**Kick-off: wafer handling robot arm**

Makers of inspection and process tools want to buy a small wafer robot instead of designing their own. It moves 200 mm wafers between cassettes, aligners and chucks, around the clock, in a cleanroom. The buyer fits his own blade and keeps our controller in a separate cabinet. We expect 400 a year. It sells in the middle of the market: cost matters, but not before cleanliness and repeatability.

**Motion**
- Turn at least 300° at 300°/s, lift 225 mm at 225 mm/s, and carry the blade straight out, at 500 mm/s or more in mid-travel. Each motion reaches its speed within 0.2 s.
- The blade's mounting axis reaches at least 240 mm from the robot's centre. Folded, without blade, the arm turns inside a 190 mm radius.
- Payload 0.45 kg, 150 mm out from the blade's mounting axis. The arm must also survive 23 N downward there.
- Repeatability ±0.05 mm.

**Fitting in**
- Two mountings: hung in a Ø215.9 hole by three 1/4-20 screws on Ø228.6, or standing on four M6 screws at 168 × 152 mm.
- No more than 470 mm below the hanging face. Mass 13.7 kg.
- Blade face: four 4-40 threads on Ø35.3 around a vacuum port.
- Supply: 24 V, 160 W, and vacuum of 0.6 to 0.8 bar below atmosphere.

**Behaviour**
- It reports whether a wafer is held, and finds which cassette slots are filled.
- Air from inside must not escape at wafer level, even on a full-speed down stroke.
- The lift must not sink when power is cut.
- Wearing drive parts in the arm are adjusted with the arm in place.

We have a robot builder's usual shop: machining, sheet metal, welding, printing, finishing and a clean assembly bench. Outside we can call on founders, moulders, extruders, heat treaters, board assemblers and motion suppliers.

The designer's answer:

**What the wafer asks of the machine**

1. **Load cases.** I choose 266.7 mm of reach, so the payload can hang 266.7 + 150 = 417 mm from the centre. The 23 N load then tilts the shoulder with 23 × 0.417 = 9.6 N·m. The arm's own weight adds about 1.8 N·m. About 5.8 kg goes up and down, payload included.

**Reaching 240 mm from inside a 190 mm circle**

2. **Two folding links.** A rail inside a 190 mm radius is at most 380 mm long. Its carriage would need an overhang of 50 mm to reach 240 mm, and the rail's long opening would lie at wafer level. Two equal links of 133.35 mm reach 266.7 mm. Folded, they turn inside 133.35 + 34 = 167.4 mm.

3. **One motor for the arm.** A servo at the elbow or wrist would add about 0.4 kg, nearly the payload, and bring motor leads into the arm. Belts do the coupling instead. A fixed 60-tooth pulley drives 30 teeth at the elbow, and 24 teeth there drive 48 at the wrist. The elbow turns back twice the shoulder's angle and the wrist turns forward once, so the blade keeps its heading on a straight line.

4. **Joints without play.** Each joint has a preloaded pair of angular contact bearings: 71805 at the shoulder, 71801 at elbow and wrist. Press fits close the rings on the balls, so each inner spacer is ground to the measured rib plus an allowance. That is hand-matched work, which I accept for the stiffness. Estimated droop at the wafer from the three pairs is 0.06 mm under 0.45 kg, to be tested.

**A lift that swallows its own motor**

5. **Order of axes.** Theta sits at the bottom and turns the whole lift; the lift carries the column and arm.

6. **Motor inside the guide.** The Z servo with brake and encoder is 71 + 22 + 14 = 107 mm long. Under the lift it would take the depth below the hanging face from 419 to 526 mm, past the 470 allowed. It stands upright in the centre, and the guide tube, bore 44, sinks over its Ø42 guard.

7. **Tube and rollers.** The tube is C45, hardened, ground and hard-chromed, since steel rollers run on it. Six cam followers run on four flats, 48 mm across. Each runs 12 mm off the middle of its flat, so together they stop the tube turning. Followers on one side stand 80 mm apart, with 300 N of preload from the single one opposite, 150 N each. Payload and arm weight change that by 3.6 / 0.08 = 45 N, and the off-centre screw by under 30 N, so all rollers stay in contact at rest. Under 23 N, or turning at full speed with the arm stretched, one may unload. I must still work out how far the tube then tilts, and raise the preload if the wafer doesn't settle back.

**Three drives against their loads**

8. **Theta.** A 125-tooth ring with one belt stage of 25:1 would need a 5-tooth pinion. Two stages, 15:60 and 20:125, give 25:1 and 0.125 × 25 × 0.96 = 3 N·m, 6 at peak. The payload's inertia is 0.45 × 0.417² = 0.078 kg·m², and about 0.13 with everything that turns. Reaching 300°/s in 0.2 s takes 0.13 × 26 = 3.4 N·m. A crossed-roller ring, 110 × 126 × 8, carries the tilt.

9. **Z.** A 12 × 5 ball screw behind a 24:36 belt gives 2π × 0.125 × 1.5 × 0.85 / 0.005 = 200 N against 57 N of weight. At 254 mm/s the motor runs at 4,570 rpm, just inside its 4,600. Reaching 225 mm/s in 0.2 s takes 5.8 × 1.125 = 7 N more, and about 0.02 N·m of the motor's 0.125 for rotor and screw. The spring brake holds 2π × 0.2 × 1.5 / 0.005 = 377 N.

10. **R.** A 30 W servo with a 50:1 strain wave reducer gives 0.06 × 50 × 0.7 = 2.1 N·m. Moving about 1 kg at 2.5 m/s² takes 2.5 N × 0.267 m = 0.7 N·m. Drawing back from full reach takes more, since the shoulder starts there at 23 rad/s². After 0.2 s the 1 kg gains speed at 7.8 m/s², on a lever of 0.267 × sin 26° = 0.117 m: 0.9 N·m. Links and rotor, about 0.02 kg·m² at the shoulder, add 0.5, which makes 1.4 N·m. The motor then runs at 2,200 rpm of its 4,800.

**Clean air, wafer sensing and lines that coil**

11. **Air goes in at the top.** The Ø114 column passes the flange's Ø117 bore with a 1.5 mm gap. A full-speed down stroke pushes out 10,200 mm² × 254 mm/s = 2.6 l/s. A ducted 60 mm fan should draw about 5 l/s out through low vents, so air still flows in at the gap.

12. **Lines.** Flat coils at theta, shoulder and elbow let the lines bend and not twist: flex circuits and vacuum hose at theta, leads and hose in the arm. A hanging loop serves the lift. Hollow shafts and posts carry hose and leads through the arm.

13. **Sensing.** A 0.6 mm orifice ahead of the vacuum switch lets the vacuum at the switch fall away while the blade is bare. Two lasers in the wrist toe in by 14°, so a 200 mm wafer's edge 40 mm away reflects both to one detector.

**Making 400 a year**

14. **No casting or moulding tools.** At this volume I choose processes that need no dies of their own, except for one extruded section:
- Flanges, thick plates, link housings and wrist block: milled 6061.
- Carrier, shoulder pulley and hubs: turned 6061, teeth milled.
- Shafts, arm posts, pillars, spacers and eccentrics: turned 303.
- Covers, tray and cable channel: laser-cut 5052, rolled or bent where they aren't flat. Clamp rings: laser-cut 304.
- Four supports between the lower and top flanges: sawn 6061 flat bar.
- Follower posts: extruded 6061 section, sawn and milled.
- Coil guides and fan duct: printed PA12, because their thin walls and curved grooves are awkward to mill.
- Bought: motors, reducer, coupling, screw, bearings, followers, belts, fan, valve, switch, optics and fixings.

**Assembly and service**

1. Screw the four supports to the lower flange; clamp in the main bearing with its carrier.
2. Build the lift on the bench, set followers and belt, and lower it in.
3. Fit countershaft, theta belts, motor plate and motor, then the top flange.
4. Fit tray, fan and connector panel. Wind in the theta coil by three turns of the pan, and close the base.
5. Fit the R drive, shoulder and column cover.
6. Time the inner belt on the open floor plate, then close the link housing over it. Add outer link, wrist and body covers.

The inner belt's tensioner is reached under a plug. The outer one is under a cover that lifts off with the wrist in place.

**Check against the brief**

| Target | Verdict |
|---|---|
| Turn 300° at 300°/s | Met: 335° at 360°/s. It slows to 90°/s over the last 16° at each end, which leaves 303° free of that limit, ramps included |
| Lift 225 mm at 225 mm/s | Met: 254 mm at 254 mm/s |
| Blade 500 mm/s, straight | Met: 2 × 133.35 × 2.29 rad/s = 610 mm/s over the centre, and 610 × cos 30° = 528 mm/s halfway out |
| Speed within 0.2 s | Met by calculation for turn and lift, and for the arm leaving its folded position. When it draws back from full reach, the blade moves little per degree of shoulder, and at the shoulder's mid-travel speed 500 mm/s would take about 0.5 s. So the controller lets the shoulder start faster there: 23 rad/s² gives 4.6 rad/s and 26° after 0.2 s, so 0.267 × sin 26° × 4.6 = 0.54 m/s. That takes 1.4 N·m of the drive's 2.1, so it is met by calculation too |
| Reach 240, folded 190 mm | Met: 266.7 and 167.4 mm |
| Payload 0.45 kg | Met by drive torque; droop to be tested |
| 23 N | To be tested |
| ±0.05 mm | To be tested. One theta encoder count is 0.026 mm at the wafer |
| Both mountings | Met: the Ø205 body passes the Ø215.9 hole, and the screw holes lie on Ø228.6 and at 168 × 152 mm. The base plate comes off for hanging. The vacuum barb reaches 0.7 mm past the hole's radius, so the body is let down slightly off-centre |
| Depth 470 mm | Met: 419 mm |
| Mass 13.7 kg | Not shown: the estimate is about 13.6 kg. The steel tube is the price of stiffness and stroke. With steel supports too, the robot would weigh 15.2 kg; in 6061 the four weigh 0.83 kg instead of 2.42 kg, and 15.18 - 2.42 + 0.83 = 13.59 kg. They are a third as stiff as steel ones, so repeatability has to be tested with them, hung by the top flange. The estimate can be out by more than the 0.1 kg left, so the robot must also be weighed, and its thick plates pocketed if it is over |
| 24 V, 160 W | Not shown yet, and it takes a limit in the controller. All axes at rated current would draw 24 × 7.5 A = 180 W before brake and fan, so it holds the three together to 5.5 A from the supply, 132 W. Brake, valve and fan get 14 W and the 5 V rail 3 W, which leaves 11 W for the controller itself, whose own draw must be worked out before release. With all three at the end of their ramps the joints take 18 + 14 + 6 = 38 W, so the limit doesn't slow them |
| Blade face | Met: four 4-40 threads, 6 mm deep, on Ø35.3 around the port |
| Wafer held, slots mapped | To be tested at both ends of the vacuum range |
| Air at wafer level | To be tested |
| Lift holds without power | Met: 377 N against 57 N. Theta and R have no brake and can be pushed |
| Adjustment in place | Met: each arm belt has an eccentric idler that takes up about 3 mm |
| Around the clock, in a cleanroom | Not shown: life has to be calculated or tested for motor brushes, belts, bearings, reducer and lines, which twist 90° each way in the wrist, and particles counted at wafer level |
| Cost | Not costed: bought parts and shop hours have yet to be priced |

design.py (build123d, millimetres) builds the pieces and their assembly, and ends with product, the parts list, where each made piece names the folder of its shop programs. Its other words: bodies: what moves as one, the first standing still; joins: how the copies of a body hold; joints: a tree, each at 0 in the pose drawn; stops: copies that meet at the end of a range; couples: gears, screws, belts and cables; cables: drawn only; order: each copy with the way it comes from, and how far; show: about six seconds of the product at work; stands: false if it is held, hung or bolted down; mounted: what a wall, door or bench holds; yearly: how many are made in a year; spec: the ratings, loads, sizes and flows of such a product; drives: what moves each axis; tools: tool points with their payload. Part 1 of 5:

FILE: design.py
"""Three-axis cleanroom wafer robot: theta turns the rotary unit, Z lifts the column, R folds and stretches a belt-coupled arm."""
import math
from typing import NamedTuple

from build123d import *


ROTARY_ANGLE, HEADING, FOLD = -25, 275.6, 17.6  # rotary unit, scanner's line of sight, shoulder from folded
THETA_TRAVEL, Z_STROKE, Z_RAISED, R_SWING = 335, 254, 30, 90
Z_OVERRUN, Z_TRIP, R_OVERRUN, R_TRIP = 5.5, 0.5, 3, 1  # beyond each end of the work: Z's buffers and limits, R's stops and limits
Z_RANGE = [-Z_RAISED, Z_STROKE + 2 * Z_OVERRUN - Z_RAISED]
EDGE, LEAD_IN, NIP = 0.4, 0.3, 0.2  # broken edges, lead-in chamfers, gap that a clamp ring draws on
BRUSHED = 0.2  # the broken edges of the three rolled covers, whose blanks are brushed on both faces
PRESS, SEAT, TIGHT, GLUE = 0.02, 0.01, 0.005, 0.1  # interference of dowels, bearing seats and journals; play for adhesive
DIAMOND_PLAY, DIAMOND_LAND, DIAMOND_FLANK = 0.04, 0.25, 30  # diamond pins: the head's play in its reamed hole, its lands as a share of the diameter, degrees
DOWEL_ANGLES = (20, 200)  # the round dowel and the diamond pin, in the base plate and in the rotary carrier

# Base plate, and the pan that hangs in it under the lower flange
BASE_W, BASE_D, BASE_T, BASE_CLIP = 206, 194, 12, 30
ANCHOR_X, ANCHOR_Y, ANCHOR_BORE, ANCHOR_DEPTH = 168, 152, 12, 7
PAN_D, PAN_Z, PAN_WALL, PAN_PLAY, PAN_SCREW_R = 146, 0.5, 3, 0.5, 67.5
WELL_D, WELL_FLOOR, FEED_FLOOR = 124, 5.5, 2  # well for the theta coil, and the channel sunk in it for the feed
DUCT_ANGLE, DUCT_W, DUCT_X, DUCT_Y, FEED_END = 118, 18, 85, 11, -4  # cable duct; its channel runs at a tangent to the spool's drum
STOP_R, STOP_PIN, STOP_D, STOP_H, STOP_LAND_W = 50.5, 6, 12, 6, 16  # padded stop pins, and the land that carries theta's

# Flex circuits and vacuum hose, and the printed guides in which they coil at theta, shoulder and elbow
FLEX_W, FLEX_T, HOSE_D, ARM_HOSE_D = 10, 0.12, 3, 2  # one single-layer leaf; polyurethane hose 3 x 2 in the body, 2 x 1.2 in the arm
COIL_WALL, COIL_FLOOR, PRINT_PLAY, COIL_GAP = 1.6, 1.2, 0.2, 0.8
THETA_GROOVE, ARM_GROOVE = 3.2, 3.5  # each is 0.3 narrower than the lines that are pressed into it, and grips them
DRUM_R, DRUM_GRIP, FEED_SLOT, SPOOL_SCREW_R = 14, (115, 160), (-10, 13), 58.5  # theta's spool, in the duct's axes
COIL_R, COIL_ROOF, COIL_GRIP, COIL_LEG_R, COIL_LEG_ANGLES = 41.5, 1.2, (-42, -20), 30, (75, 195, 300)  # theta's cup, in the rotary unit's axes
LEG_D, LEG_FOOT = 9, 4  # hollow legs of cup and shoulder tray, and what lies under their screws' heads
HEAD_COIL_Z, HEAD_COIL_R, HEAD_COIL_GRIP, HEAD_COIL_WAY = (-25, -22), (16.5, 38.6), (318, 342), (7, 18, 299)  # shoulder coil: floor and roof, drum and wall, groove, way out
HEAD_DRUM_GRIP, HEAD_DRUM_WAY, HEAD_LEG_R, HEAD_LEG_ANGLES, CRADLE = (105, 135), (-4, 6.5), 44, (70, 200, 335), (17.3, 9)
ELBOW_COIL_Z, ELBOW_COIL_X, ELBOW_COIL_R, ELBOW_EXIT, ELBOW_TRAY_END = (14.2, 15), 5, 29, 60, 44  # elbow tray: underside and floor, chamber, where the groove leaves it
ELBOW_LEGS, ELBOW_LEG_D = ((-26, 0), (36, -22), (36, 22)), 4

# Chassis and covers
BODY_D, BODY_FLATS, COVER_T, COVER_BEND, COVER_LAND, COVER_GAP = 205, 188, 1, 3, 2, 0.2
SEAM, SEAM_PITCH, SEAM_NOTCH, SEAM_HEIGHTS = 0.8, 14, 5, (98, 330)
WINDOW_HALF, WINDOW_LOW, WINDOW_HIGH = 21, 41, 134  # degrees, heights
VENT_HALF, VENT_RIB, VENT_W, VENT_PITCH, VENTS = 16, 1.6, 3, 5, 11  # two rows of slots at the fan: degrees, degrees, width, pitch, number
SILL_T, SILL_W, FOAM_T, FOAM_SQUEEZE = 5, 66, 2, 0.6  # foam sills above and below the window, and the tape round the fan's duct
FLANGE_D, FLANGE_T, FLANGE_Z, FLANGE_BORE = 241, 9, 419, 117
FIXING_CIRCLE, FIXING_HOLE, FIXING_FACE, FIXING_DEPTH = 228.6, 6.8, 16, 3  # three 1/4-20 screws
SPIGOT_T, LOWER_T, LOWER_SCREW_R = 3, 12, 88
SUPPORT_W, SUPPORT_T, SUPPORT_INSET, SUPPORT_ANGLES, SUPPORT_SADDLE_Z = 25, 8, 0.5, (0, 90, 180, 270), 215
DECK = BASE_T + LOWER_T
SUPPORT_FACE = BODY_FLATS / 2 - COVER_T
SUPPORT_L = FLANGE_Z - SPIGOT_T - DECK
COVER_H = FLANGE_Z - BASE_T - 2 * COVER_GAP

# Connector panel, in its own x (to the rear) and y (height above the floor)
PANEL_W, PANEL_T, PANEL_LOW, PANEL_HIGH, PANEL_SCREWS = 70, 2, 27, 205, (SEAM_HEIGHTS[0], 190)
PANEL_PLAY = 0.6  # where it widens to fill the window
BARB_AT, BARB_D, BARB_L = (-22, 74), 4, 11
ORIFICE_D, ORIFICE_L, SWITCH_KPA = 0.6, 2, -43  # the restrictor in the inlet's inner end, and the vacuum switch's setting
POWER_PLUG, SIGNAL_PLUG = ((24, 59), 25, 20.5), ((24, 104), 47, 42.5)  # D-sub shells E and B, mounted from behind: place, screw pitch, cut-out length
PLUG_CUT_W, PLUG_REAR, EARTH_AT, EARTH_L = 11.4, 9, (24, 165), 12
VALVE_AT, SWITCH_AT, VALVE_L, SWITCH_L, VALVE_W, VALVE_H = (-22, 118), (-22, 180), 34, 26, 12, 22
PORT_H, PORT_L, PORT_D, ARM_PORT_D = 16, 5, 2.4, 1.7  # barbs for the body's hose and for the arm's

# Tray for junction board and fan, between the rear and the left support; its y is the height above the floor
TRAY_ANGLE, TRAY_R, TRAY_T, TRAY_BEND, TRAY_W, TRAY_SPAN, TRAY_ARMS, TRAY_ARM_W = 135, 61, 2, 2, 70, (70, 326), (145, 315), 14
JUNCTION_AT, STANDOFF_H = (0, 245), 8
FAN_AT, FAN_W, FAN_T, FAN_PITCH, FAN_BORE, FAN_HOLE = (0, 105), 60, 25, 50, 57, 4.3
SHROUD_W, SHROUD_FLANGE = 63, 1.5  # the duct from fan to vents

# Main bearing and rotary carrier, heights above the deck
MAIN_BORE, MAIN_OD, MAIN_W, MAIN_LIP = 110, 126, 8, 121  # crossed-roller ring
CLAMP_T, OUTER_CLAMP_D, OUTER_CLAMP_R, INNER_CLAMP_D, INNER_CLAMP_BORE = 3, 142, 66.5, 115.6, 88
CARRIER_BORE, CARRIER_D, CARRIER_H, CARRIER_TEETH_Z = 92, 113, 20, (4, 11)
CARRIER_SCREW_R, BAY_D, BAY_DEPTH, BELT_WAY_D = 51.5, 30, 19.5, 20  # the Z belt passes round the screw's pulley in the bay, and round its nut below
THETA_EYE_R, THETA_EYE_ANGLE, THETA_SPACER = 67, 17, 16  # two sensors look up at the reflector, this far to each side of the dead zone's middle
REFLECTOR_ANGLE, REFLECTOR_R, REFLECTOR_W, REFLECTOR_H, REFLECTOR_REACH = 70, 53, 27, 11, 16
REFLECTOR_T, REFLECTOR_BEND, REFLECTOR_FOOT = 1, 1, 0.2

# Belts and pulleys: pitch, depth of the pitch line, groove diameter, depth of the groove's centre, thickness of the belt's back
GT3, GT2 = (3, 0.38, 1.72, 0.3, 1.26), (2, 0.25, 1.2, 0.15, 0.7)  # low-backlash 3GT and 2GT
BELT_W, FIRST_BELT_W, GROOVE_FLARE = 6, 9, 14
THETA_TEETH, THETA_FIRST_TEETH, Z_TEETH = (20, 125), (15, 60), (24, 36)
INNER_TEETH, OUTER_TEETH = (60, 30), (24, 48)
STOCK_PLAY, STOCK_FLANGE, STOCK_HUB, SET_ANGLES = 0.3, 1, 5.7, (0, 90)  # bought pulleys; one set screw of each pair bears on a flat
MARGIN = STOCK_FLANGE + STOCK_PLAY
IDLER_THROW, IDLER_SEAT, ECCENTRIC_HEAD, ECCENTRIC_H, ECCENTRIC_FLATS = 2, 4, 10, 10.5, 9
THETA_IDLER_SEAT, THETA_ECCENTRIC_H = 3.5, 15  # theta's idler is two bearings high, so that the whole belt runs on it
IDLER_PLAY = 0.03  # for the retaining compound that keeps the bearings up against the eccentric's head

# Theta drive: radius and angle about the centre line, heights above the deck
COUNTER_POLAR, THETA_MOTOR_POLAR, THETA_IDLER_POLAR, THETA_IDLER_TURN = (80, 30), (79, 64), (77.5, 14), 220
THETA_PILLAR_POLAR = ((94.5, 13.5), (94.5, 50), (79, 86))
THETA_PLATE_BORE, THETA_PLATE_CORNER, THETA_PLATE_T, DRIVER_WAY, COUNTER_FLOAT = 120, (-2, 15), 8, 11, 0.5
MOUNT_T, MOUNT_EAR_R, MOUNT_EAR_W, MOUNT_EAR_ANGLES, MOTOR_SLIDE = 3, 24, 14, (40, 200), 4  # the motor's sliding mount
PILLAR_D, PILLAR_L, PILLAR_SEAT = 10, 39, 1
PILLAR_GAP = PILLAR_L - 2 * PILLAR_SEAT
COUNTER_D, COUNTER_FLAT, THETA_BELT_Z, FIRST_BELT_Z = 8, (10, 26), 4.5, 25

# Motors: 60 W for theta and Z, 30 W with a strain wave reducer for R
MOTOR_D, MOTOR_L, MOTOR_PILOT, MOTOR_CIRCLE, MOTOR_SHAFT, MOTOR_SHAFT_L = 35, 71, 15, 26, 5, 24
BRAKE_D, BRAKE_L, ENCODER_D, ENCODER_L, SHAFT_FLAT = 28, 22, 30, 14, 0.5
R_MOTOR_D, R_MOTOR_L = 30, 62
REDUCER_D, REDUCER_FLATS, REDUCER_L, REDUCER_PILOT, REDUCER_CIRCLE = 40, 35, 32, 24, 32
REDUCER_SHAFT, REDUCER_SHAFT_L, REDUCER_RATIO, REDUCER_ANGLE = 10, 22, 50, 180
COUPLING_D, COUPLING_L, COUPLING_HUB, COUPLING_SCREW, COUPLING_ANGLE = 29, 34, 11.5, (4, 9.5, 3.5), 153

# Ball bearings: bore, outside, width, outside of the inner ring
B686, B688, B708, B71801, B71805 = (6, 13, 5, 8.2), (8, 16, 5, 10.6), (8, 22, 7, 12.4), (12, 21, 5, 14.9), (25, 37, 7, 28.8)
ARM_PRELOAD, SHOULDER_PRELOAD = 50, 100  # newtons, ground into each matched pair of angular contact bearings
ARM_ALLOWANCE, SHOULDER_ALLOWANCE = 1.2 * (SEAT + TIGHT), 1.5 * (SEAT + TIGHT)  # a pair's spacer is this much longer than its rib, since the press fits close the rings on the balls

# Lift, in the rotary unit's axes, heights above the floor
PLATE_Z, PLATE_T, MOTOR_RECESS, Z_MOTOR_SLIDE = DECK + CARRIER_H, 12, 7, 2  # supporting plate
PLATE_TOP = PLATE_Z + PLATE_T
RISER_R, RISER_SIZE, LEAD_WAY_W, LEAD_WAY_Z = 36, (9, 18), 14, 3  # slot and open groove that pass flexes, leads and their plugs
GUARD_D, GUARD_T, GUARD_L, GUARD_SEAT = 42, 1, 112, 3  # the sleeve that keeps the Z servo's leads from the guide tube
SCREW_R, SCREW_ANGLE, SCREW_D, SCREW_LEAD, Z_BELT_Z = 39.8, 135, 12, 5, 35.7  # ball screw
NUT_D, NUT_L, NUT_FLANGE_D, NUT_FLANGE_T, NUT_PITCH = 24, 35, 38, 8, 31
RETAINER_T, RETAINER_L, RETAINER_W, RETAINER_PITCH, SCREW_SEAT, COLLAR_L = 10, 40, 25, 31, 10, 3
BUFFER_D, BUFFER_T = 20, 24
TUBE_D, TUBE_BORE, TUBE_FLATS, TUBE_RELIEF, TUBE_SEAT, TUBE_LEAD_IN, TUBE_SCREW = 60, 44, 48, 53, 44.2, 1, (20.6, 15.2)
ROLLER_D, ROLLER_W, STUD_D, STUD_L = 16, 11, 6, 16  # cam followers
FOLLOWER_OFFSET, FOLLOWER_HEIGHTS, FOLLOWER_STAGGER = 12, (335, 375, 415), 16  # each roller runs this far off the middle of its flat
FOLLOWER_R = (TUBE_FLATS + ROLLER_D) / 2
POST_FACE = FOLLOWER_OFFSET + ROLLER_W / 2 + 0.5
POST_OUT, POST_IN, POST_KNEE, POST_BACK, POST_WALL = 43, 26, 21, 30, 11
POST_SCREW, POST_DOWEL, POST_BOARD_R = (36, 24), (30, 30), 35.5
TIE_Z, TIE_T, TIE_W, TIE_D, TIE_PLAY, TIE_CHAMFER = 448, 10, 90, 106, 1.5, 0.8  # hose and flex run past the chamfered opening
POST_L = TIE_Z - PLATE_TOP
BRACKET_H, BRACKET_SEAT_R, BRACKET_SCREWS, VANE_X, VANE_W = 34, 30.5, (-8, -26), -1.5, 10  # nut bracket, with the vane that the limits see
CHANNEL_ANGLE, CHANNEL_R, CHANNEL_W, CHANNEL_H, CHANNEL_T, CHANNEL_BEND, CHANNEL_GATE = 315, 50, 36, 22, 1, 1, (265, 285)
TAB_W, TAB_PITCH, LOOP_R, LOOP_CLAMP_Z = 22, 8, 37, 255  # rolling loop
UPPER_TAB_SHIFT = 3  # the channel's upper screws stand beside the loop's way through the tie plate
FLEX_LEGS, HOSE_LEGS, LOOP_WAY, LOOP_WAY_PLAY = (16.8, -16), (14.8, -9.5), 14, 3  # its fixed and moving legs across the channel, and the slots that pass them
Z_BOARD_Z, LIMIT_Y, LIMIT_SPACER, BOARD_SPACER = 95, 35, 15, 3

# Column, heights from the cap's top, negative below it
CAP_Z, COLUMN_D, CAP_RIM, COLUMN_SCREW_H, COLUMN_SEAM = 556.5, 114, 3.5, -52, 0.6
COLUMN_SCREW_ANGLES, COLUMN_SEAM_ANGLE = (45, 135, 225, 315), 270
COLUMN_T, COLUMN_L, HEAD_D, CAP_T = 2, 371, 109.8, 12
RING_T, CUP_L, CUP_BORE, RING_FLOOR, HEAD_PILLAR_R, RING_SADDLE = 12, 18, 39, 10, 46, (33, 270)  # top ring
RING_TOP = -CAP_T - PILLAR_GAP
TUBE_Z = PLATE_TOP + 7 + Z_RAISED
TUBE_L = CAP_Z + RING_TOP - RING_T - TUBE_Z
NUT_Z = TIE_Z - BUFFER_T - NUT_L - Z_RANGE[1]
SHAFT_END, SHAFT_FOOT, SHAFT_TOP, SHAFT_COLLAR, SHAFT_BORE, SHAFT_CIRCLE = -45, -30, 17.5, 28.6, 13, 19
SHAFT_WINDOW_H, SHAFT_STEP, DOG_H, DOG_D, DOG_L, DOG_SEAT, R_STOP_R = -23.5, -25.5, -16.5, 5, 20, 7, 25
FLAG_T, FLAG_R, FLAG_SCREW_R, FLAG_SPACER = 1, 23.5, 9.7, 14
R_BOARD_POLAR, R_EYE_R, R_HOME_ANGLE = (38.5, 225), 20, 25
PULLEY_H, PULLEY_RIM, PULLEY_BORE = 15, 59.5, 34

# Arm, heights above each link's underside
LINK, INNER_GAP, LINK_GAP = 133.35, 0.5, 1
INNER_H, INNER_ENDS, OUTER_H, OUTER_ENDS = 24, (35.5, 33), 19, (34, 29.5)
PROBE_X, PROBE_Z, PROBE_D = 97, 9, 3
WALL, LIP, FLOOR_T, ROOF_T, LID_T, LID_PLAY, POCKET_R = 3, 1.2, 4, 2.5, 1.5, 0.1, 3.5
LID_SEAM = 103.5  # the outer link's cover ends here, so that it lifts off with the wrist in place
HAUNCH_Z, HAUNCH_X = 16, 26  # the inner link's roof is thick over the shoulder
ARM_BELT_Z, TEETH_Z, HUB_SCREW_R, HUB_SCREW_ANGLES, HUB_DOWEL_ANGLE = 7.5, (7.2, 14), 17, (70, 180, 290), 125
HUB_PILOT, HUB_PILOT_L, HUB_RIB, ELBOW_HUB_D, WRIST_HUB_D, WRIST_PILOT_L = 25, 3.5, 18.5, 42, 48, 8.5
ARM_POST_FLANGE, ARM_POST_SEAT, ARM_POST_BORE, ARM_POST_SCREW_R, ARM_POST_SHOULDER = 26, 1, 7.6, 9.7, 14.6
LOCK_PITCH, LOCK_T, RELIEF_D, RELIEF_Z, SPINDLE_D, SPINDLE_Z, SPINDLE_FLAT = 0.75, 4, 10.9, (-0.2, 1.3), 10.5, (6, 12.5), 0.4
WRIST_BOSS_D, WRIST_BOSS_H, WRIST_FLANGE_TOP, WRIST_SPIGOT, WRIST_SCREW_R = 28, 7, 11, 14, 10.4  # the wrist post is screwed down from inside
SMALL_PULLEY_H, SMALL_PULLEY_RIM, SMALL_SET_Z = 7.7, 24.6, 4
GROOVE_W, GROOVE_L, GROOVE_DEPTH = 7, 36, 2.8  # hose grooves
PLUG_D, PLUG_HEAD, PLUG_T, PLUG_BARB, PRY_W, PRY_DEPTH = 17.5, 20, 0.8, 0.35, 4, 1.6  # the plugs over the inner tensioner and the hose's union, and the notch under each rim
INNER_IDLER, INNER_IDLER_TURN, OUTER_IDLER, OUTER_IDLER_TURN = (44, -12.5), 20, (PROBE_X, -12.8), 165  # each eccentric takes up about 3 of belt
ELBOW_TOP = INNER_H + LINK_GAP
ARM_SADDLE, UNION_AT, UNION_D, UNION_L, CLIP_T, CLIP_REACH = (56, 9), (76, 5), 4, 6, 0.8, 6  # saddle for the leads, and the hose's union in its clip, in the inner link

# Wrist, heights above the block's underside
WRIST_GAP, WRIST_PLATE_D, WRIST_PLATE_T = 0.5, 58, 2
BLOCK_W, BLOCK_H, BLOCK_BACK, BLOCK_KNEE, BLOCK_NOSE, BLOCK_FACE = 61, 19.5, -31, 36, 49, 50
CHIN_H, CHIN_NOSE, CHIN_W, CHIN_ROOT, BLOCK_CORNER = 5.5, 47, 32, 42, 2
OPTIC_Z, LASER_Y, LASER_MOUTH, DETECTOR_MOUTH, MOUTH_DEPTH, PIPE_Y, PIPE_D = 12.5, 15.5, 10, 9, 2.5, 7.6, 4
LASER_TOE = 14  # the edge of a 200 mm wafer, 40 away, throws both beams back at the detector
OPTIC_D, OPTIC_L, DIODE_D, FILTER_T = 8, 9, 5, 1  # laser modules, and the filter before it
BAY_X, BAY_W, BAY_FLOOR, BAY_LID, BAY_SCREW_Y, BAY_WAY = (19.5, 37), 43, 7, (21, 56), 24.5, 8  # scanner bay
PIPE_L, PIPE_DEPTH = 15, 2
BLADE_CIRCLE, BLADE_THREAD = 35.3, 2.85  # blade face: four 4-40 UNC
WRIST_POCKET_H, SEAL_D, SEAL_DEPTH = 15, 7, 0.8  # seat for the blade's own O-ring 5 x 1
WRIST_TRIM, WRIST_GRIP = 4, 7.5  # the block turns this many degrees each way in its slots, more than half a tooth; metal under its screws
WRIST_TOP = OUTER_H + WRIST_GAP

# Bushes where hose and leads move in a hole: outside, bore, length
BUSH, POST_BUSH = (10, 8, 4), (ARM_POST_BORE - GLUE, 6.5, 18)
BUSH_SUNK, ELBOW_BUSH, ELBOW_BUSH_HEAD = 1, (7.4, 5.8, 18), 10.1  # the elbow's has a bell mouth

# Boards: outline, corner radius, screw holes, hole diameter, sockets
BOARD_T = 1.6
JUNCTION = dict(size=(64, 110), corner=3, holes=[(x, y) for x in (-27, 27) for y in (-50, 50)], hole=3.2,
                sockets=dict(power=(10, -48), signal=(24, 2), z_flex=(-13, -33), r_flex=(-13, -17), fan=(-12, -49), valve=(17, 49), switch=(7, 49), plus=(18, 39), minus=(9, 39),
                             motor=(-22, 38), encoder=(-20, 27)))
POWER_PEGS = (7.7, -1.7, 3)  # Micro-Fit 3.0 header, 10 ways: pitch, offset and diameter of its pegs
AXIS = dict(size=(52, 20), corner=5, holes=[(-22.5, 0), (22.5, 0)], hole=2.2,
            sockets=dict(flex=(-7, 4.5), motor=(12.7, 4.5), first=(-17, -6.2), second=(-9.8, -6.2), scanner=(-2.1, -6.2), encoder=(8.1, -6.2), brake=(17.3, -6.2)))
SENSOR = dict(size=(34, 14), corner=1, holes=[(-3.5, 0), (3.5, 0)], hole=2.2, sockets=dict(lead=(12.5, 0)), eye=(-12.5, 0))
SCANNER = dict(size=(42, 16.5), corner=2.5, holes=[(-17.5, 4.8), (17.5, 4.8)], hole=2.2,
               sockets=dict(lead=(-10.3, 4.2), left=(-17, -2), detector=(0, -2), right=(17, -2)))

# Threads: pitch; clearance hole and counterbore; key of cap, button and countersunk screws
PITCH = {2: 0.4, 2.5: 0.45, BLADE_THREAD: 0.635, 3: 0.5, 4: 0.7, 5: 0.8, 6: 1}
CLEARANCE = {2: (2.4, 4.5), 2.5: (2.9, 5), 3: (3.4, 6), 4: (4.5, 7.5), 5: (5.5, 10), 6: (6.6, 11)}
CAP_HEAD = {2: (3.8, 1.5), 2.5: (4.5, 2), 3: (5.5, 2.5), 4: (7, 3), 5: (8.5, 4)}
SMALL_KEY = {2: 1.3, 2.5: 1.5, 3: 2, 4: 2.5}

UP, DOWN = (Align.CENTER, Align.CENTER, Align.MIN), (Align.CENTER, Align.CENTER, Align.MAX)
FLIP = Rot(180, 0, 0)


# ---------------------------------------------------------------- features

def polar(r, angle, about=(0, 0)):
    return about[0] + r * math.cos(math.radians(angle)), about[1] + r * math.sin(math.radians(angle))


def circle_of(r, angles, about=(0, 0)):
    return [polar(r, a, about) for a in angles]


def turned_by(angle, points):
    return [polar(y, angle + 90, polar(x, angle)) for x, y in points]


def top(z, points):
    """Places on a face that looks up."""
    return [Pos(x, y, z) for x, y in points]


def under(z, points):
    """Places on a face that looks down."""
    return [Pos(x, y, z) * FLIP for x, y in points]


def side(r, angles, heights, across=(0,)):
    """Places on faces that look outward at these angles, r from the centre line."""
    return [Rot(0, 0, a) * Pos(r, y, z) * Rot(0, 90, 0) for a in angles for z in heights for y in across]


class Holes(NamedTuple):
    """Like holes, each running down the z axis of its place."""
    at: list
    d: float
    depth: float
    kind: str = "drilled"  # or reamed, tapped
    through: bool = True
    head_d: float = 0  # a counterbore, or without head_depth a countersink
    head_depth: float = 0

    @property
    def core(self):
        """Diameter and depth of the drill."""
        if self.kind != "tapped":
            return self.d, self.depth
        return round((self.d - PITCH[self.d]) * 20) / 20, self.depth + (0 if self.through else 3 * PITCH[self.d])

    @property
    def seats(self):
        """Where the screws' heads bear."""
        return [at * Pos(0, 0, -self.head_depth) for at in self.at]


def clear(at, size, depth, bored=0):
    return Holes(at, CLEARANCE[size][0], depth, head_d=CLEARANCE[size][1] if bored else 0, head_depth=bored)


def sunk(at, size, depth):
    return Holes(at, CLEARANCE[size][0], depth, head_d=2.24 * size)  # ISO 10642


def tapped(at, size, depth, through=False):
    return Holes(at, size, depth, "tapped", through)


def reamed(at, d, depth, through=False):
    return Holes(at, d, depth, "reamed", through)


def drill(*patterns):
    """Cuts these holes into the part being built."""
    for holes in patterns:
        with Locations(*holes.at):
            Cylinder(holes.d / 2, holes.depth, align=DOWN, mode=Mode.SUBTRACT)
            if holes.kind == "tapped" and not holes.through:
                Cylinder(holes.core[0] / 2, holes.core[1], align=DOWN, mode=Mode.SUBTRACT)
            if holes.kind == "reamed" and not holes.through:
                Cylinder(holes.d / 2 - 0.1, holes.depth + 0.6, align=DOWN, mode=Mode.SUBTRACT)
            if holes.head_depth:
                Cylinder(holes.head_d / 2, holes.head_depth, align=DOWN, mode=Mode.SUBTRACT)
            elif holes.head_d:
                with Locations((0, 0, 0.1)):
                    Cone(holes.d / 2, holes.head_d / 2 + 0.1, (holes.head_d - holes.d) / 2 + 0.1, align=DOWN, mode=Mode.SUBTRACT)


def break_mouths(*patterns):
    """Breaks the edges of these counterbores."""
    for holes in patterns:
        with Locations(*holes.at), Locations((0, 0, EDGE)):
            Cone(holes.head_d / 2 - EDGE, holes.head_d / 2 + 2 * EDGE, 3 * EDGE, align=DOWN, mode=Mode.SUBTRACT)


def steps(start, *lands, bore=False, lead=LEAD_IN):
    """A turned contour (diameter, z) from start upward through lands (diameter, end), its outside corners chamfered."""
    points, way = [], -1 if bore else 1
    for k, (d, end) in enumerate(lands):
        free = [not 0 <= j < len(lands) or way * (d - lands[j][0]) > 4 * lead for j in (k - 1, k + 1)]
        points += [(d - 2 * way * lead, start), (d, start + lead)] if lead and free[0] else [(d, start)]
        points += [(d, end - lead), (d - 2 * way * lead, end)] if lead and free[1] else [(d, end)]
        start = end
    return points


def section(outside, inside=None):
    """The half section between two turned contours."""
    inside = inside or [(0, outside[0][1]), (0, outside[-1][1])]
    with BuildSketch(Plane.XZ) as half:
        Polygon(*[(d / 2, z) for d, z in outside + inside[::-1]], align=None)
    return half.sketch


def disc(d, at=(0, 0), bore=0):
    with BuildSketch() as shape, Locations(at):
        Circle(d / 2)
        if bore:
            Circle(bore / 2, mode=Mode.SUBTRACT)
    return shape.sketch


def slot(a, b, w):
    with BuildSketch() as shape, Locations(((a[0] + b[0]) / 2, (a[1] + b[1]) / 2)):
        SlotCenterToCenter(math.dist(a, b), w, rotation=math.degrees(math.atan2(b[1] - a[1], b[0] - a[0])))
    return shape.sketch


def panel(w, h, corner, at=(0, 0)):
    with BuildSketch() as shape, Locations(at):
        RectangleRounded(w, h, corner)
    return shape.sketch


def finger(r, angles):
    """A curved rib with round ends, from r outward: one side of a groove that grips hose and leads."""
    with BuildSketch() as shape:
        with BuildLine() as middle:
            CenterArc((0, 0), r + COIL_WALL / 2, angles[0], angles[1] - angles[0])
        SlotArc(middle.wire(), COIL_WALL)
    return shape.sketch


def corners_near(shape, r):
    """A sketch's corners that lie on a circle about its origin."""
    return [v for v in shape.vertices() if abs(math.hypot(v.X, v.Y) - r) < 1e-3 and abs(v.Y) > 1e-3]


def inside_corners(shape):
    """Where the outline of a sketch turns inward."""
    face = shape.sketch.face()
    return [v for v in shape.vertices() if sum(face.is_inside((*polar(0.1, a, (v.X, v.Y)), 0)) for a in range(5, 360, 20)) > 10]


def wedge(arc, reach=300):
    """The sector about +x that is arc degrees wide."""
    with BuildSketch() as shape:
        Polygon((0, 0), *circle_of(reach, (-arc / 2, 0, arc / 2)), align=None)
    return shape.sketch


def layer(sketch, low, high, mode=Mode.ADD):
    """Adds the sketch to the part being built, from one height to another."""
    extrude(Pos(0, 0, low) * sketch, amount=high - low, dir=(0, 0, 1), mode=mode)


def pocket(sketch, low, high):
    layer(sketch, low, high, Mode.SUBTRACT)


def rim(part, z):
    """The outer edges of the largest level face at z."""
    return max((f for f in part.faces().filter_by(Plane.XY) if abs(f.center().Z - z) < 1e-6), key=lambda f: f.area).outer_wire().edges()


def mouth_of(part, z):
    """The edges of the one opening in the level face at z."""
    face, = [f for f in part.faces().filter_by(Plane.XY) if abs(f.center().Z - z) < 1e-6]
    return face.inner_wires()[0].edges()


def cut_edges(faces):
    """The edges at which these faces of a sheet end."""
    edges = [edge for face in faces for edge in face.edges()]
    return [edge for edge in edges if edges.count(edge) == 1]


def tip_d(teeth, profile=GT3):
    return round(teeth * profile[0] / math.pi - 2 * profile[1], 2)


def groove_r(teeth, profile=GT3):
    """The radius on which the round bottoms of a pulley's grooves have their centres."""
    return tip_d(teeth, profile) / 2 - profile[3]


def cut_teeth(teeth, low, high, profile=GT3, first=None):
    """Round-bottomed grooves with flared flanks; first is the angle of one of them."""
    flank = polar(profile[2] / 2, 90 + GROOVE_FLARE)
    mouth = polar(1.2, GROOVE_FLARE, flank)
    with BuildSketch() as groove:
        Circle(profile[2] / 2)
        Polygon((flank[0], -flank[1]), (mouth[0], -mouth[1]), mouth, flank, align=None)
    with BuildSketch() as grooves, PolarLocations(groove_r(teeth, profile), teeth, 180 / teeth if first is None else first):
        add(groove.sketch)
    pocket(grooves.sketch, low, high)


def timed_groove(teeth, near, far):
    """The angle of a groove on a link's far pulley that meets a belt tooth, with the two pulleys turned by near and far against the link."""
    r0, r1 = [n * GT3[0] / 2 / math.pi for n in teeth]
    lean = math.acos((r0 - r1) / LINK)
    run = r0 * (math.radians(near + 180 / teeth[0]) - lean) + LINK * math.sin(lean)
    return (math.degrees(lean + run / r1) - far) % (360 / teeth[1])


def stock_l(belt):
    """A bought pulley's length for a belt this wide."""
    return belt + 2 * MARGIN + STOCK_HUB


def screws_of(board, place):
    """Where a board's screws go, on the face that carries it."""
    return [place * at for at in top(0, board["holes"])]


# ---------------------------------------------------------------- places

COUNTER_AT, THETA_MOTOR_AT, THETA_IDLER_AT = polar(*COUNTER_POLAR), polar(*THETA_MOTOR_POLAR), polar(*THETA_IDLER_POLAR)
THETA_PILLARS = [polar(*p) for p in THETA_PILLAR_POLAR]
FIRST_BELT_ANGLE = math.degrees(math.atan2(THETA_MOTOR_AT[1] - COUNTER_AT[1], THETA_MOTOR_AT[0] - COUNTER_AT[0]))
MOTOR_SCREWS, MOUNT_EARS = circle_of(MOTOR_CIRCLE / 2, range(45, 360, 90)), circle_of(MOUNT_EAR_R, MOUNT_EAR_ANGLES)
MOUNT_PLACE = Pos(*THETA_MOTOR_AT, THETA_PLATE_T) * Rot(0, 0, FIRST_BELT_ANGLE)
SUPPORT_ENDS = [(-SUPPORT_INSET, y * SEAM_PITCH / 2) for y in (-1, 1)]
SUPPORT_SCREWS = [p for a in SUPPORT_ANGLES for p in turned_by(a, [(SUPPORT_FACE - SUPPORT_T / 2 + x, y) for x, y in SUPPORT_ENDS])]
LOWER_SCREWS, LOWER_DOWELS, PAN_SCREWS = circle_of(LOWER_SCREW_R, range(70, 360, 90)), circle_of(LOWER_SCREW_R, DOWEL_ANGLES), circle_of(PAN_SCREW_R, range(68, 360, 90))
OUTER_CLAMP_SCREWS, INNER_CLAMP_SCREWS = circle_of(OUTER_CLAMP_R, range(0, 360, 45)), circle_of(STOP_R, range(45, 360, 60))
DOG_SCREW, STOP_ANGLE = [(STOP_R, 0)], ROTARY_ANGLE + 180  # the screw's head meets the stop 168.4 degrees to either side
SPOOL_SCREWS = turned_by(DUCT_ANGLE, circle_of(SPOOL_SCREW_R, (-4, 116, 236)) + [(0, -DRUM_R / 3)])
COIL_LEGS, HEAD_LEGS = circle_of(COIL_LEG_R, COIL_LEG_ANGLES), circle_of(HEAD_LEG_R, HEAD_LEG_ANGLES)
FAN_SCREWS = circle_of(FAN_PITCH / math.sqrt(2), range(45, 360, 90))
PLATE_SCREWS, PLATE_DOWELS = circle_of(CARRIER_SCREW_R, range(0, 360, 90)), circle_of(CARRIER_SCREW_R, DOWEL_ANGLES)
SCREW_AT = polar(SCREW_R, SCREW_ANGLE)
RETAINER_SCREWS = [(0, y * RETAINER_PITCH / 2) for y in (-1, 1)]
NUT_SCREWS = [(SCREW_R, y * NUT_PITCH / 2) for y in (-1, 1)]
POST_SCREWS = [POST_SCREW, POST_SCREW[::-1]]
MAST_SCREWS, MAST_DOWELS = POST_SCREWS + turned_by(180, POST_SCREWS), [POST_DOWEL] + turned_by(180, [POST_DOWEL])
TUBE_SCREWS = [at for turn in (0, 180) for at in turned_by(turn, [TUBE_SCREW, TUBE_SCREW[::-1]])]
TAB_SCREWS = (-TAB_PITCH / 2, TAB_PITCH / 2)
UPPER_TAB_SCREWS = [y + UPPER_TAB_SHIFT for y in TAB_SCREWS]
HEAD_PILLARS, PULLEY_SCREWS = circle_of(HEAD_PILLAR_R, range(0, 360, 90)), circle_of(HEAD_PILLAR_R, range(45, 360, 90))
REDUCER_SCREWS = circle_of(REDUCER_CIRCLE / 2, range(45, 360, 90))
SHAFT_SCREWS, SHAFT_DOWEL = circle_of(SHAFT_CIRCLE / 2, range(45, 360, 90)), [polar(SHAFT_CIRCLE / 2, 180)]
HUB_SCREWS, HUB_DOWEL = circle_of(HUB_SCREW_R, HUB_SCREW_ANGLES), [polar(HUB_SCREW_R, HUB_DOWEL_ANGLE)]
ELBOW_POST_SCREWS, WRIST_POST_SCREWS = circle_of(ARM_POST_SCREW_R, (0, 120, 240)), circle_of(WRIST_SCREW_R, range(45, 360, 90))
BAY_CENTRE = (sum(BAY_X) / 2, 0)
BAY_SCREWS = [(BAY_CENTRE[0], y * BAY_SCREW_Y) for y in (-1, 1)]
INNER_ANGLE, ELBOW_ANGLE, WRIST_ANGLE = HEADING - 90 + FOLD, 180 - 2 * FOLD, FOLD - 90
# The elbow hub's teeth are timed to its dowel; the wrist block is turned in its slots until the blade points along the line that it runs on.
ELBOW_GROOVE = timed_groove(INNER_TEETH, ROTARY_ANGLE - INNER_ANGLE, ELBOW_ANGLE)
# With the arm folded, R's dog lies midway between its stops, the flag faces away from the limit eye, and one edge of it lies over the home eye.
FOLDED = INNER_ANGLE - FOLD - ROTARY_ANGLE
R_STOPS = circle_of(R_STOP_R, [FOLDED + way * (R_SWING + R_OVERRUN + math.degrees(math.asin((STOP_D + DOG_D) / 2 / R_STOP_R))) for way in (-1, 1)])
R_EYE_ANGLES, FLAG_ARC = (R_HOME_ANGLE, R_HOME_ANGLE + R_SWING + R_TRIP), 360 - 2 * (R_SWING + R_TRIP)
FLAG_TURN, FLAG_SCREWS = R_EYE_ANGLES[1] + 180 - FOLDED, circle_of(FLAG_SCREW_R, (0, 180))

EYE = SENSOR["eye"][0]
THETA_SENSOR_PLACES = [Rot(0, 0, ROTARY_ANGLE + REFLECTOR_ANGLE + 180 + way * THETA_EYE_ANGLE) * Pos(THETA_EYE_R - EYE, 0, LOWER_T) for way in (-1, 1)]
R_SENSOR_PLACES = [Rot(0, 0, angle) * Pos(R_EYE_R - EYE, 0, 0) for angle in R_EYE_ANGLES]
R_BOARD_PLACE = Pos(*polar(*R_BOARD_POLAR)) * Rot(0, 0, R_BOARD_POLAR[1] + 90)
# The lower eye sees the nut bracket's vane come down, the upper one sees it come up.
LIMIT_HEIGHTS = (NUT_Z + Z_RANGE[0] - BRACKET_H + Z_OVERRUN - Z_TRIP + EYE, NUT_Z + Z_RANGE[1] - Z_OVERRUN + Z_TRIP - EYE)
LIMIT_PLACES = [Plane((POST_FACE, LIMIT_Y, z - PLATE_TOP), x_dir=(0, 0, way), z_dir=(-1, 0, 0)).location for z, way in zip(LIMIT_HEIGHTS, (-1, 1))]
Z_BOARD_PLACE = Plane((POST_BOARD_R, POST_FACE, Z_BOARD_Z - PLATE_TOP), x_dir=(0, 0, 1), z_dir=(0, -1, 0)).location
SCANNER_PLACE = Pos(*BAY_CENTRE, BAY_FLOOR) * Rot(0, 0, 90)


def eccentric_screw(idler, turn=0):
    """It lies along the belt from the idler's centre, so that the idler stands in the middle of its take-up."""
    return [polar(IDLER_THROW, turn, idler)]


def slide_slot(at, angle, slide, w):
    """A hole that is drawn out along a belt."""
    return slot(polar(-slide / 2, angle, at), polar(slide / 2, angle, at), w)


def along_link(ends, inset, xs, end, angles):
    """Points inset from a link's edge: at xs on both sides, and at these angles round one end."""
    flank = [(x, way * (ends[0] + (ends[1] - ends[0]) * x / LINK - inset)) for x in xs for way in (-1, 1)]
    return flank + circle_of(ends[end] - inset, angles, (LINK * end, 0))


FLOOR_SCREWS = along_link(INNER_ENDS, 5.8, (56, 100), 1, (-85, -30, 30, 85))
LONG_SCREWS, END_SCREWS = along_link(OUTER_ENDS, 4.6, (30, 86), 0, (135, 225)), along_link(OUTER_ENDS, 4.6, (110,), 1, ())
LID_SCREWS = LONG_SCREWS + END_SCREWS


# ---------------------------------------------------------------- chassis

def base_outline():
    with BuildSketch() as shape:
        chamfer(Rectangle(BASE_W, BASE_D).vertices(), BASE_CLIP)
    return shape.sketch


def duct(start, w=DUCT_W):
    """From start, along the feed's channel, to the duct's outer end."""
    return slot(*turned_by(DUCT_ANGLE, [(start, DUCT_Y), (DUCT_X, DUCT_Y)]), w)


def pan_outline(play=0):
    """Round, with a tongue under the cable duct."""
    with BuildSketch() as shape:
        add(disc(PAN_D + 2 * play) + duct(0, DUCT_W + 2 * (PAN_WALL + play)))
        fillet(corners_near(shape, PAN_D / 2 + play), 9 - play)
    return shape.sketch


# The base plate is screwed on from below and carries nothing else: without it the robot hangs by its top flange.
BASE = dict(
    anchors=Holes(top(BASE_T, [(x * ANCHOR_X / 2, y * ANCHOR_Y / 2) for x in (-1, 1) for y in (-1, 1)]), CLEARANCE[6][0], BASE_T, head_d=ANCHOR_BORE, head_depth=ANCHOR_DEPTH),
    flange=clear(under(0, LOWER_SCREWS), 5, BASE_T, bored=5.5),
    dowels=reamed(top(BASE_T, LOWER_DOWELS), 4 - PRESS, 6))


def make_base_plate():
    with BuildPart() as plate:
        layer(base_outline(), 0, BASE_T)
        chamfer(rim(plate, BASE_T), EDGE)
        pocket(pan_outline(PAN_PLAY), 0, BASE_T)
        drill(*BASE.values())
    return plate.part


def well_floor(play=0):
    """The well without the land under the stop."""
    with BuildSketch() as shape:
        add(disc(WELL_D - 2 * play) - slot(polar(STOP_R, STOP_ANGLE), polar(WELL_D, STOP_ANGLE), STOP_LAND_W + 2 * play))
        fillet([v for v in shape.vertices() if math.dist((v.X, v.Y), polar(WELL_D / 2, STOP_ANGLE)) < STOP_LAND_W / 2 + 1], 6 - play)
    return shape.sketch


STOP_LAND = PAN_Z + STOP_H
PAN = dict(
    flange=clear(under(PAN_Z, PAN_SCREWS), 4, BASE_T - PAN_Z, bored=4.5),
    stop=reamed(top(STOP_LAND, [polar(STOP_R, STOP_ANGLE)]), STOP_PIN - PRESS, STOP_H, True),
    spool=tapped(top(WELL_FLOOR, SPOOL_SCREWS), 3, WELL_FLOOR - PAN_Z, True))


def make_coil_pan():
    with BuildPart() as pan:
        layer(pan_outline(), PAN_Z, BASE_T)
        pocket(disc(WELL_D), STOP_LAND, BASE_T)
        pocket(well_floor(), WELL_FLOOR, STOP_LAND)
        pocket(duct(FEED_END), FEED_FLOOR, BASE_T)
        drill(*PAN.values())
    return pan.part


# The theta coil stands on edge between the spool's floor and the cup's roof, with 1 to spare.
# Its 3 free turns wind to 3.5 and open to 2.6 over theta's travel; drum and wall would let them go to 3.7 and 2.4.
COIL_Z = (WELL_FLOOR + COIL_FLOOR, WELL_FLOOR + COIL_FLOOR + FLEX_W + 1)
SPOOL = dict(screws=clear(top(COIL_Z[0], SPOOL_SCREWS), 3, COIL_FLOOR))


def make_coil_spool():
    """Its floor shuts the feed in its channel, under the coil and the stop's dog; the lines come up at the drum's face."""
    with BuildPart() as spool:
        layer(well_floor(PAN_PLAY), WELL_FLOOR, COIL_Z[0])
        pocket(Rot(0, 0, DUCT_ANGLE) * panel(FEED_SLOT[1] - FEED_SLOT[0], 2 * THETA_GROOVE, 2, (sum(FEED_SLOT) / 2, DRUM_R + 1)), WELL_FLOOR, COIL_Z[0])
        layer(disc(2 * DRUM_R, bore=2 * (DRUM_R - COIL_WALL)), WELL_FLOOR, COIL_Z[1] - COIL_GAP)
        layer(Rot(0, 0, DUCT_ANGLE) * finger(DRUM_R + THETA_GROOVE, DRUM_GRIP), WELL_FLOOR, COIL_Z[1] - COIL_GAP)
        drill(*SPOOL.values())
    return spool.part


COIL_CUP = dict(screws=clear(under(COIL_Z[1], COIL_LEGS), 3, PLATE_Z - COIL_Z[1], bored=PLATE_Z - COIL_Z[1] - LEG_FOOT))


def make_coil_cup():
    """It hangs under the supporting plate and turns with it; wall and roof keep the coil from the stop, the ball screw and the Z belt."""
    with BuildPart() as cup:
        layer(disc(2 * (COIL_R + COIL_WALL)), COIL_Z[0] + COIL_GAP, COIL_Z[1] + COIL_ROOF)
        pocket(disc(2 * COIL_R), COIL_Z[0], COIL_Z[1])
        layer(finger(COIL_R - THETA_GROOVE - COIL_WALL, COIL_GRIP), COIL_Z[0] + COIL_GAP, COIL_Z[1])
        pocket(disc(2 * COIL_R) & panel(2 * RISER_SIZE[0], RISER_SIZE[1], 3.5, (COIL_R, 0)), COIL_Z[1], COIL_Z[1] + COIL_ROOF)
        with Locations(*top(COIL_Z[1], COIL_LEGS)):
            Cylinder(LEG_D / 2, PLATE_Z - COIL_Z[1], align=UP)
        drill(*COIL_CUP.values())
    return cup.part


def chassis_outline():
    """What the covers lie on: round, with a flat in front and behind."""
    with BuildSketch() as shape:
        Circle(BODY_D / 2 - COVER_T - COVER_GAP)
        Rectangle(BODY_D, 2 * SUPPORT_FACE, mode=Mode.INTERSECT)
        fillet([v for v in shape.vertices() if abs(v.Y) > 1], 10)
    return shape.sketch


def lower_duct():
    return duct(DUCT_X - 2)


CLAMP_RECESS_D, CLAMP_RECESS_Z = OUTER_CLAMP_D + 0.6, LOWER_T - NIP
LOWER = dict(
    base=tapped(top(LOWER_T, LOWER_SCREWS), 5, LOWER_T, True),
    pan=tapped(top(CLAMP_RECESS_Z, PAN_SCREWS), 4, CLAMP_RECESS_Z, True),
    dowels=reamed(top(LOWER_T, LOWER_DOWELS), 4, LOWER_T, True),
    clamp=tapped(top(CLAMP_RECESS_Z, OUTER_CLAMP_SCREWS), 3, 6),
    idler=tapped(top(LOWER_T, eccentric_screw(THETA_IDLER_AT, THETA_IDLER_TURN)), 2.5, 6.5),
    sensors=tapped([at for place in THETA_SENSOR_PLACES for at in screws_of(SENSOR, place)], 2, 5.5),
    pillars=tapped(top(LOWER_T, THETA_PILLARS), 4, LOWER_T, True)._replace(head_d=PILLAR_D, head_depth=PILLAR_SEAT),
    bearing=Holes(top(LOWER_T, [COUNTER_AT]), 10, LOWER_T, head_d=B686[1] - SEAT, head_depth=B686[2]),
    supports=clear(under(0, SUPPORT_SCREWS), 4, LOWER_T, bored=4.5))

def make_lower_flange():
    with BuildPart() as flange:
        layer(chassis_outline(), 0, LOWER_T)
        pocket(disc(MAIN_LIP), 0, LOWER_T)
        pocket(disc(MAIN_OD), LOWER_T - MAIN_W, LOWER_T)
        pocket(disc(CLAMP_RECESS_D), CLAMP_RECESS_Z, LOWER_T)
        chamfer(flange.edges().filter_by(GeomType.CIRCLE).filter_by(lambda e: abs(e.radius - MAIN_OD / 2) < 0.01).group_by(Axis.Z)[-1], LEAD_IN)
        pocket(lower_duct(), 0, LOWER_T)
        drill(*LOWER.values())
    return flange.part


SUPPORT = dict(
    foot=tapped(under(0, SUPPORT_ENDS), 4, 10),
    head=tapped(top(SUPPORT_L, SUPPORT_ENDS), 4, 10),
    covers=tapped(side(SUPPORT_T / 2, [0], [z - DECK for z in (*SEAM_HEIGHTS, PANEL_SCREWS[1])], [y for _, y in SUPPORT_ENDS]), 4, SUPPORT_T, True),
    tray=tapped(side(SUPPORT_W / 2, (90, 270), [z - DECK for z in TRAY_ARMS]), 3, 6),
    clamp=tapped(side(SUPPORT_T / 2, [180], [SUPPORT_SADDLE_Z - DECK], [-SEAM_PITCH / 2]), 3, SUPPORT_T, True))


def make_support():
    with BuildPart() as bar:
        Box(SUPPORT_T, SUPPORT_W, SUPPORT_L, align=UP)
        drill(*SUPPORT.values())
    return bar.part


FIXINGS = circle_of(FIXING_CIRCLE / 2, (30, 150, 270))
FLANGE = dict(
    fixings=Holes(top(FLANGE_T, FIXINGS), FIXING_HOLE, FLANGE_T, head_d=FIXING_FACE, head_depth=FIXING_DEPTH),
    supports=clear(top(FLANGE_T, SUPPORT_SCREWS), 4, FLANGE_T + SPIGOT_T, bored=4.5))


def make_top_flange():
    with BuildPart() as flange:
        layer(disc(FLANGE_D), 0, FLANGE_T)
        chamfer(flange.edges().filter_by(GeomType.CIRCLE), EDGE)
        layer(chassis_outline(), -SPIGOT_T, 0)
        pocket(disc(FLANGE_BORE), -SPIGOT_T, FLANGE_T)
        chamfer(mouth_of(flange, FLANGE_T) + mouth_of(flange, -SPIGOT_T), EDGE)
        drill(*FLANGE.values())
        break_mouths(*FLANGE.values())
    return flange.part


COVER_R = BODY_D / 2 - COVER_T
COVER_FLAT = math.sqrt((COVER_R - COVER_BEND) ** 2 + COVER_LAND ** 2 - (SUPPORT_FACE - COVER_BEND) ** 2)
COVER_CREASE = math.degrees(math.atan2(COVER_FLAT, SUPPORT_FACE - COVER_BEND) + math.atan2(COVER_LAND, COVER_R - COVER_BEND))
COVER_SCREWS = [z - BASE_T - COVER_GAP for z in SEAM_HEIGHTS]
COVER_WINDOW = [z - BASE_T - COVER_GAP for z in (WINDOW_LOW, WINDOW_HIGH)]
VENT_ANGLES, VENT_ARC = [TRAY_ANGLE - 180 + way * (VENT_HALF + VENT_RIB / 2) / 2 for way in (-1, 1)], VENT_HALF - VENT_RIB / 2
COVER_VENTS = [[FAN_AT[1] + (k - (VENTS - 1) / 2) * VENT_PITCH + way * VENT_W / 2 - BASE_T - COVER_GAP for way in (-1, 1)] for k in range(VENTS)]


def body_cover(window):
    """Half of the canister: a flat at each seam, a crease, and the rolled wall between."""
    with BuildPart() as cover:
        with BuildSketch():
            with BuildLine():
                flat = Line((SEAM / 2, -SUPPORT_FACE), (COVER_FLAT, -SUPPORT_FACE))
                crease = JernArc(flat @ 1, flat % 1, COVER_BEND, COVER_CREASE)
                land = PolarLine(crease @ 1, COVER_LAND, COVER_CREASE)
                wall = JernArc(land @ 1, land % 1, COVER_R, 180 - 2 * COVER_CREASE)
                land = PolarLine(wall @ 1, COVER_LAND, 180 - COVER_CREASE)
                crease = JernArc(land @ 1, land % 1, COVER_BEND, COVER_CREASE)
                Line(crease @ 1, (SEAM / 2, SUPPORT_FACE))
                offset(amount=COVER_T, side=Side.RIGHT)
            make_face()
        extrude(amount=COVER_H, dir=(0, 0, 1))
        drill(clear(side(BODY_FLATS / 2, [90], COVER_SCREWS, [-SEAM_PITCH / 2]) + side(BODY_FLATS / 2, [270], COVER_SCREWS, [SEAM_PITCH / 2]), 4, COVER_T),
              Holes(side(BODY_FLATS / 2, [90, 270], COVER_SCREWS), SEAM_NOTCH, COVER_T))
        if window:
            pocket(wedge(2 * WINDOW_HALF), *COVER_WINDOW)
            for vent in COVER_VENTS:
                pocket(Sketch() + [Rot(0, 0, angle) * wedge(VENT_ARC) for angle in VENT_ANGLES], *vent)
        chamfer(cut_edges(cover.faces().filter_by(lambda face: face.bounding_box().size.Z > COVER_H - 1)), BRUSHED)
    return cover.part


def make_right_cover():
    return body_cover(window=False)


def make_left_cover():
    return body_cover(window=True)


def sill_outline():
    with BuildSketch() as shape:
        Circle(COVER_R + FOAM_SQUEEZE)
        with Locations((SUPPORT_FACE + PANEL_T, 0)):
            Rectangle(SILL_W, SILL_W, align=(Align.MIN, Align.CENTER), mode=Mode.INTERSECT)
    return shape.sketch


def make_window_sill():
    """Closed-cell foam, stuck to the flat panel: it shuts the gap to the round cover."""
    with BuildPart() as sill:
        layer(sill_outline(), 0, SILL_T)
    return sill.part


def plug_screws(plug):
    (x, y), pitch, _ = plug
    return [(x, y - pitch / 2), (x, y + pitch / 2)]


def valve_screws(at, length):
    return [(at[0], at[1] - length / 2 + 5), (at[0], at[1] + length / 2 - 5)]


def panel_outline():
    with BuildSketch() as shape:
        add(panel(PANEL_W, PANEL_HIGH - PANEL_LOW, 3, (0, (PANEL_LOW + PANEL_HIGH) / 2)))
        add(panel(2 * (polar(COVER_R, WINDOW_HALF)[1] - PANEL_PLAY), WINDOW_HIGH - WINDOW_LOW - 2 * PANEL_PLAY, 0.5, (0, (WINDOW_LOW + WINDOW_HIGH) / 2)))
        for plug in (POWER_PLUG, SIGNAL_PLUG):
            add(panel(PLUG_CUT_W, plug[2], 2, plug[0]) + slot(*plug_screws(plug), 3.2), mode=Mode.SUBTRACT)
    return shape.sketch


JACK_SCREWS = under(0, plug_screws(POWER_PLUG) + plug_screws(SIGNAL_PLUG))
PANEL = dict(
    support=clear(under(0, [(y, z) for z in PANEL_SCREWS for _, y in SUPPORT_ENDS]), 4, PANEL_T),
    earth=Holes(under(0, [EARTH_AT]), 4, PANEL_T),
    barb=tapped(under(0, [BARB_AT]), 5, PANEL_T, True),
    valves=clear(under(0, valve_screws(VALVE_AT, VALVE_L) + valve_screws(SWITCH_AT, SWITCH_L)), 3, PANEL_T))


def make_connector_panel():
    with BuildPart() as plate:
        layer(panel_outline(), 0, PANEL_T)
        drill(*PANEL.values())
    return plate.part


# Its arms fold out by 45 degrees at these corners, and lie on the sides of the two supports.
TRAY_CORNER = TRAY_R - SUPPORT_W / math.sqrt(2)
TRAY_SCREW = SUPPORT_FACE - SUPPORT_T / 2 - (TRAY_R + TRAY_CORNER) / math.sqrt(2)
TRAY_ARM = TRAY_SCREW + SUPPORT_T / 2 - 0.2
TRAY = dict(
    supports=clear([Pos(way * TRAY_CORNER, y) * Rot(0, -45 * way, 0) * Pos(way * TRAY_SCREW, 0, TRAY_T) for way in (-1, 1) for y in TRAY_ARMS], 3, TRAY_T),
    board=Holes(screws_of(JUNCTION, Pos(*JUNCTION_AT, TRAY_T)), 4.2, TRAY_T),
    fan=Holes([Pos(*FAN_AT) * at for at in top(TRAY_T, FAN_SCREWS)], 4.2, TRAY_T))


def tray_web():
    """The fan draws through its opening."""
    return panel(TRAY_W, TRAY_SPAN[1] - TRAY_SPAN[0], 3, (0, sum(TRAY_SPAN) / 2)) - disc(FAN_BORE, FAN_AT)


def make_board_tray():
    with BuildPart() as tray:
        layer(tray_web(), 0, TRAY_T)
        for y in TRAY_ARMS:
            with BuildSketch(Plane.XZ.offset(-y)):
                with BuildLine():
                    x, z = polar(TRAY_ARM, 45, (TRAY_CORNER, 0))
                    FilletPolyline((-x, z), (-TRAY_CORNER, 0), (TRAY_CORNER, 0), (x, z), radius=TRAY_BEND + TRAY_T)
                    offset(amount=TRAY_T, side=Side.LEFT)
                make_face()
            extrude(amount=TRAY_ARM_W / 2, both=True)
        drill(*TRAY.values())
    return tray.part


FAN_FACE, SHROUD_R = TRAY_R + TRAY_T + FAN_T, COVER_R - FOAM_T + FOAM_SQUEEZE
SHROUD = dict(screws=clear(top(SHROUD_FLANGE, FAN_SCREWS), 3, SHROUD_FLANGE))


def shroud_wall():
    return panel(SHROUD_W, SHROUD_W, 3) - panel(FAN_BORE, FAN_BORE, 2)


def about_body(r, mode):
    """A cylinder about the robot's centre line, as the fan's outlet face sees it."""
    with Locations((0, 0, -FAN_FACE)):
        Cylinder(r, 2 * SHROUD_W, rotation=(90, 0, 0), mode=mode)


def make_fan_duct():
    """From the fan's face to the cover, so that all its air leaves by the vents."""
    with BuildPart() as shroud:
        layer(panel(SHROUD_W, SHROUD_W, 3) - disc(FAN_BORE - 1), 0, SHROUD_FLANGE)
        layer(shroud_wall(), SHROUD_FLANGE, FAN_T)
        about_body(SHROUD_R, Mode.INTERSECT)
        drill(*SHROUD.values())
    return shroud.part


# ---------------------------------------------------------------- theta

OUTER_CLAMP = dict(screws=sunk(top(CLAMP_T, OUTER_CLAMP_SCREWS), 3, CLAMP_T))
INNER_CLAMP = dict(screws=sunk(under(0, INNER_CLAMP_SCREWS), 3, CLAMP_T), dog=clear(under(0, DOG_SCREW), 5, CLAMP_T))
REFLECTOR = dict(screws=clear(side(REFLECTOR_T, [0], [PLATE_T / 2], TAB_SCREWS), 3, REFLECTOR_T))


def make_outer_clamp_ring():
    with BuildPart() as ring:
        layer(disc(OUTER_CLAMP_D, bore=MAIN_LIP), 0, CLAMP_T)
        drill(*OUTER_CLAMP.values())
    return ring.part


def inner_clamp_outline():
    """Notched under the ball screw, for the Z belt."""
    return disc(INNER_CLAMP_D, bore=INNER_CLAMP_BORE) - disc(BELT_WAY_D, SCREW_AT)


def make_inner_clamp_ring():
    with BuildPart() as ring:
        layer(inner_clamp_outline(), 0, CLAMP_T)
        drill(*INNER_CLAMP.values())
    return ring.part


def make_reflector():
    """An angle on the supporting plate. Its foot covers one eye or the other over the last 16 degrees at each end; home is the first encoder index off either."""
    with BuildPart() as angle:
        with BuildSketch(Plane.XZ):
            with BuildLine():
                x, z = REFLECTOR_T, REFLECTOR_FOOT + REFLECTOR_T
                FilletPolyline((x, REFLECTOR_H), (x, z), (REFLECTOR_REACH, z), radius=REFLECTOR_BEND)
                offset(amount=REFLECTOR_T, side=Side.RIGHT)
            make_face()
        extrude(amount=REFLECTOR_W / 2, both=True)
        drill(*REFLECTOR.values())
    return angle.part


CARRIER_TURNED = (steps(NIP - MAIN_W, (MAIN_BORE, 0), (INNER_CLAMP_D, CARRIER_TEETH_Z[0]), (tip_d(THETA_TEETH[1]), CARRIER_TEETH_Z[1]), (CARRIER_D, CARRIER_H)),
                  steps(NIP - MAIN_W, (CARRIER_BORE, CARRIER_H), bore=True))
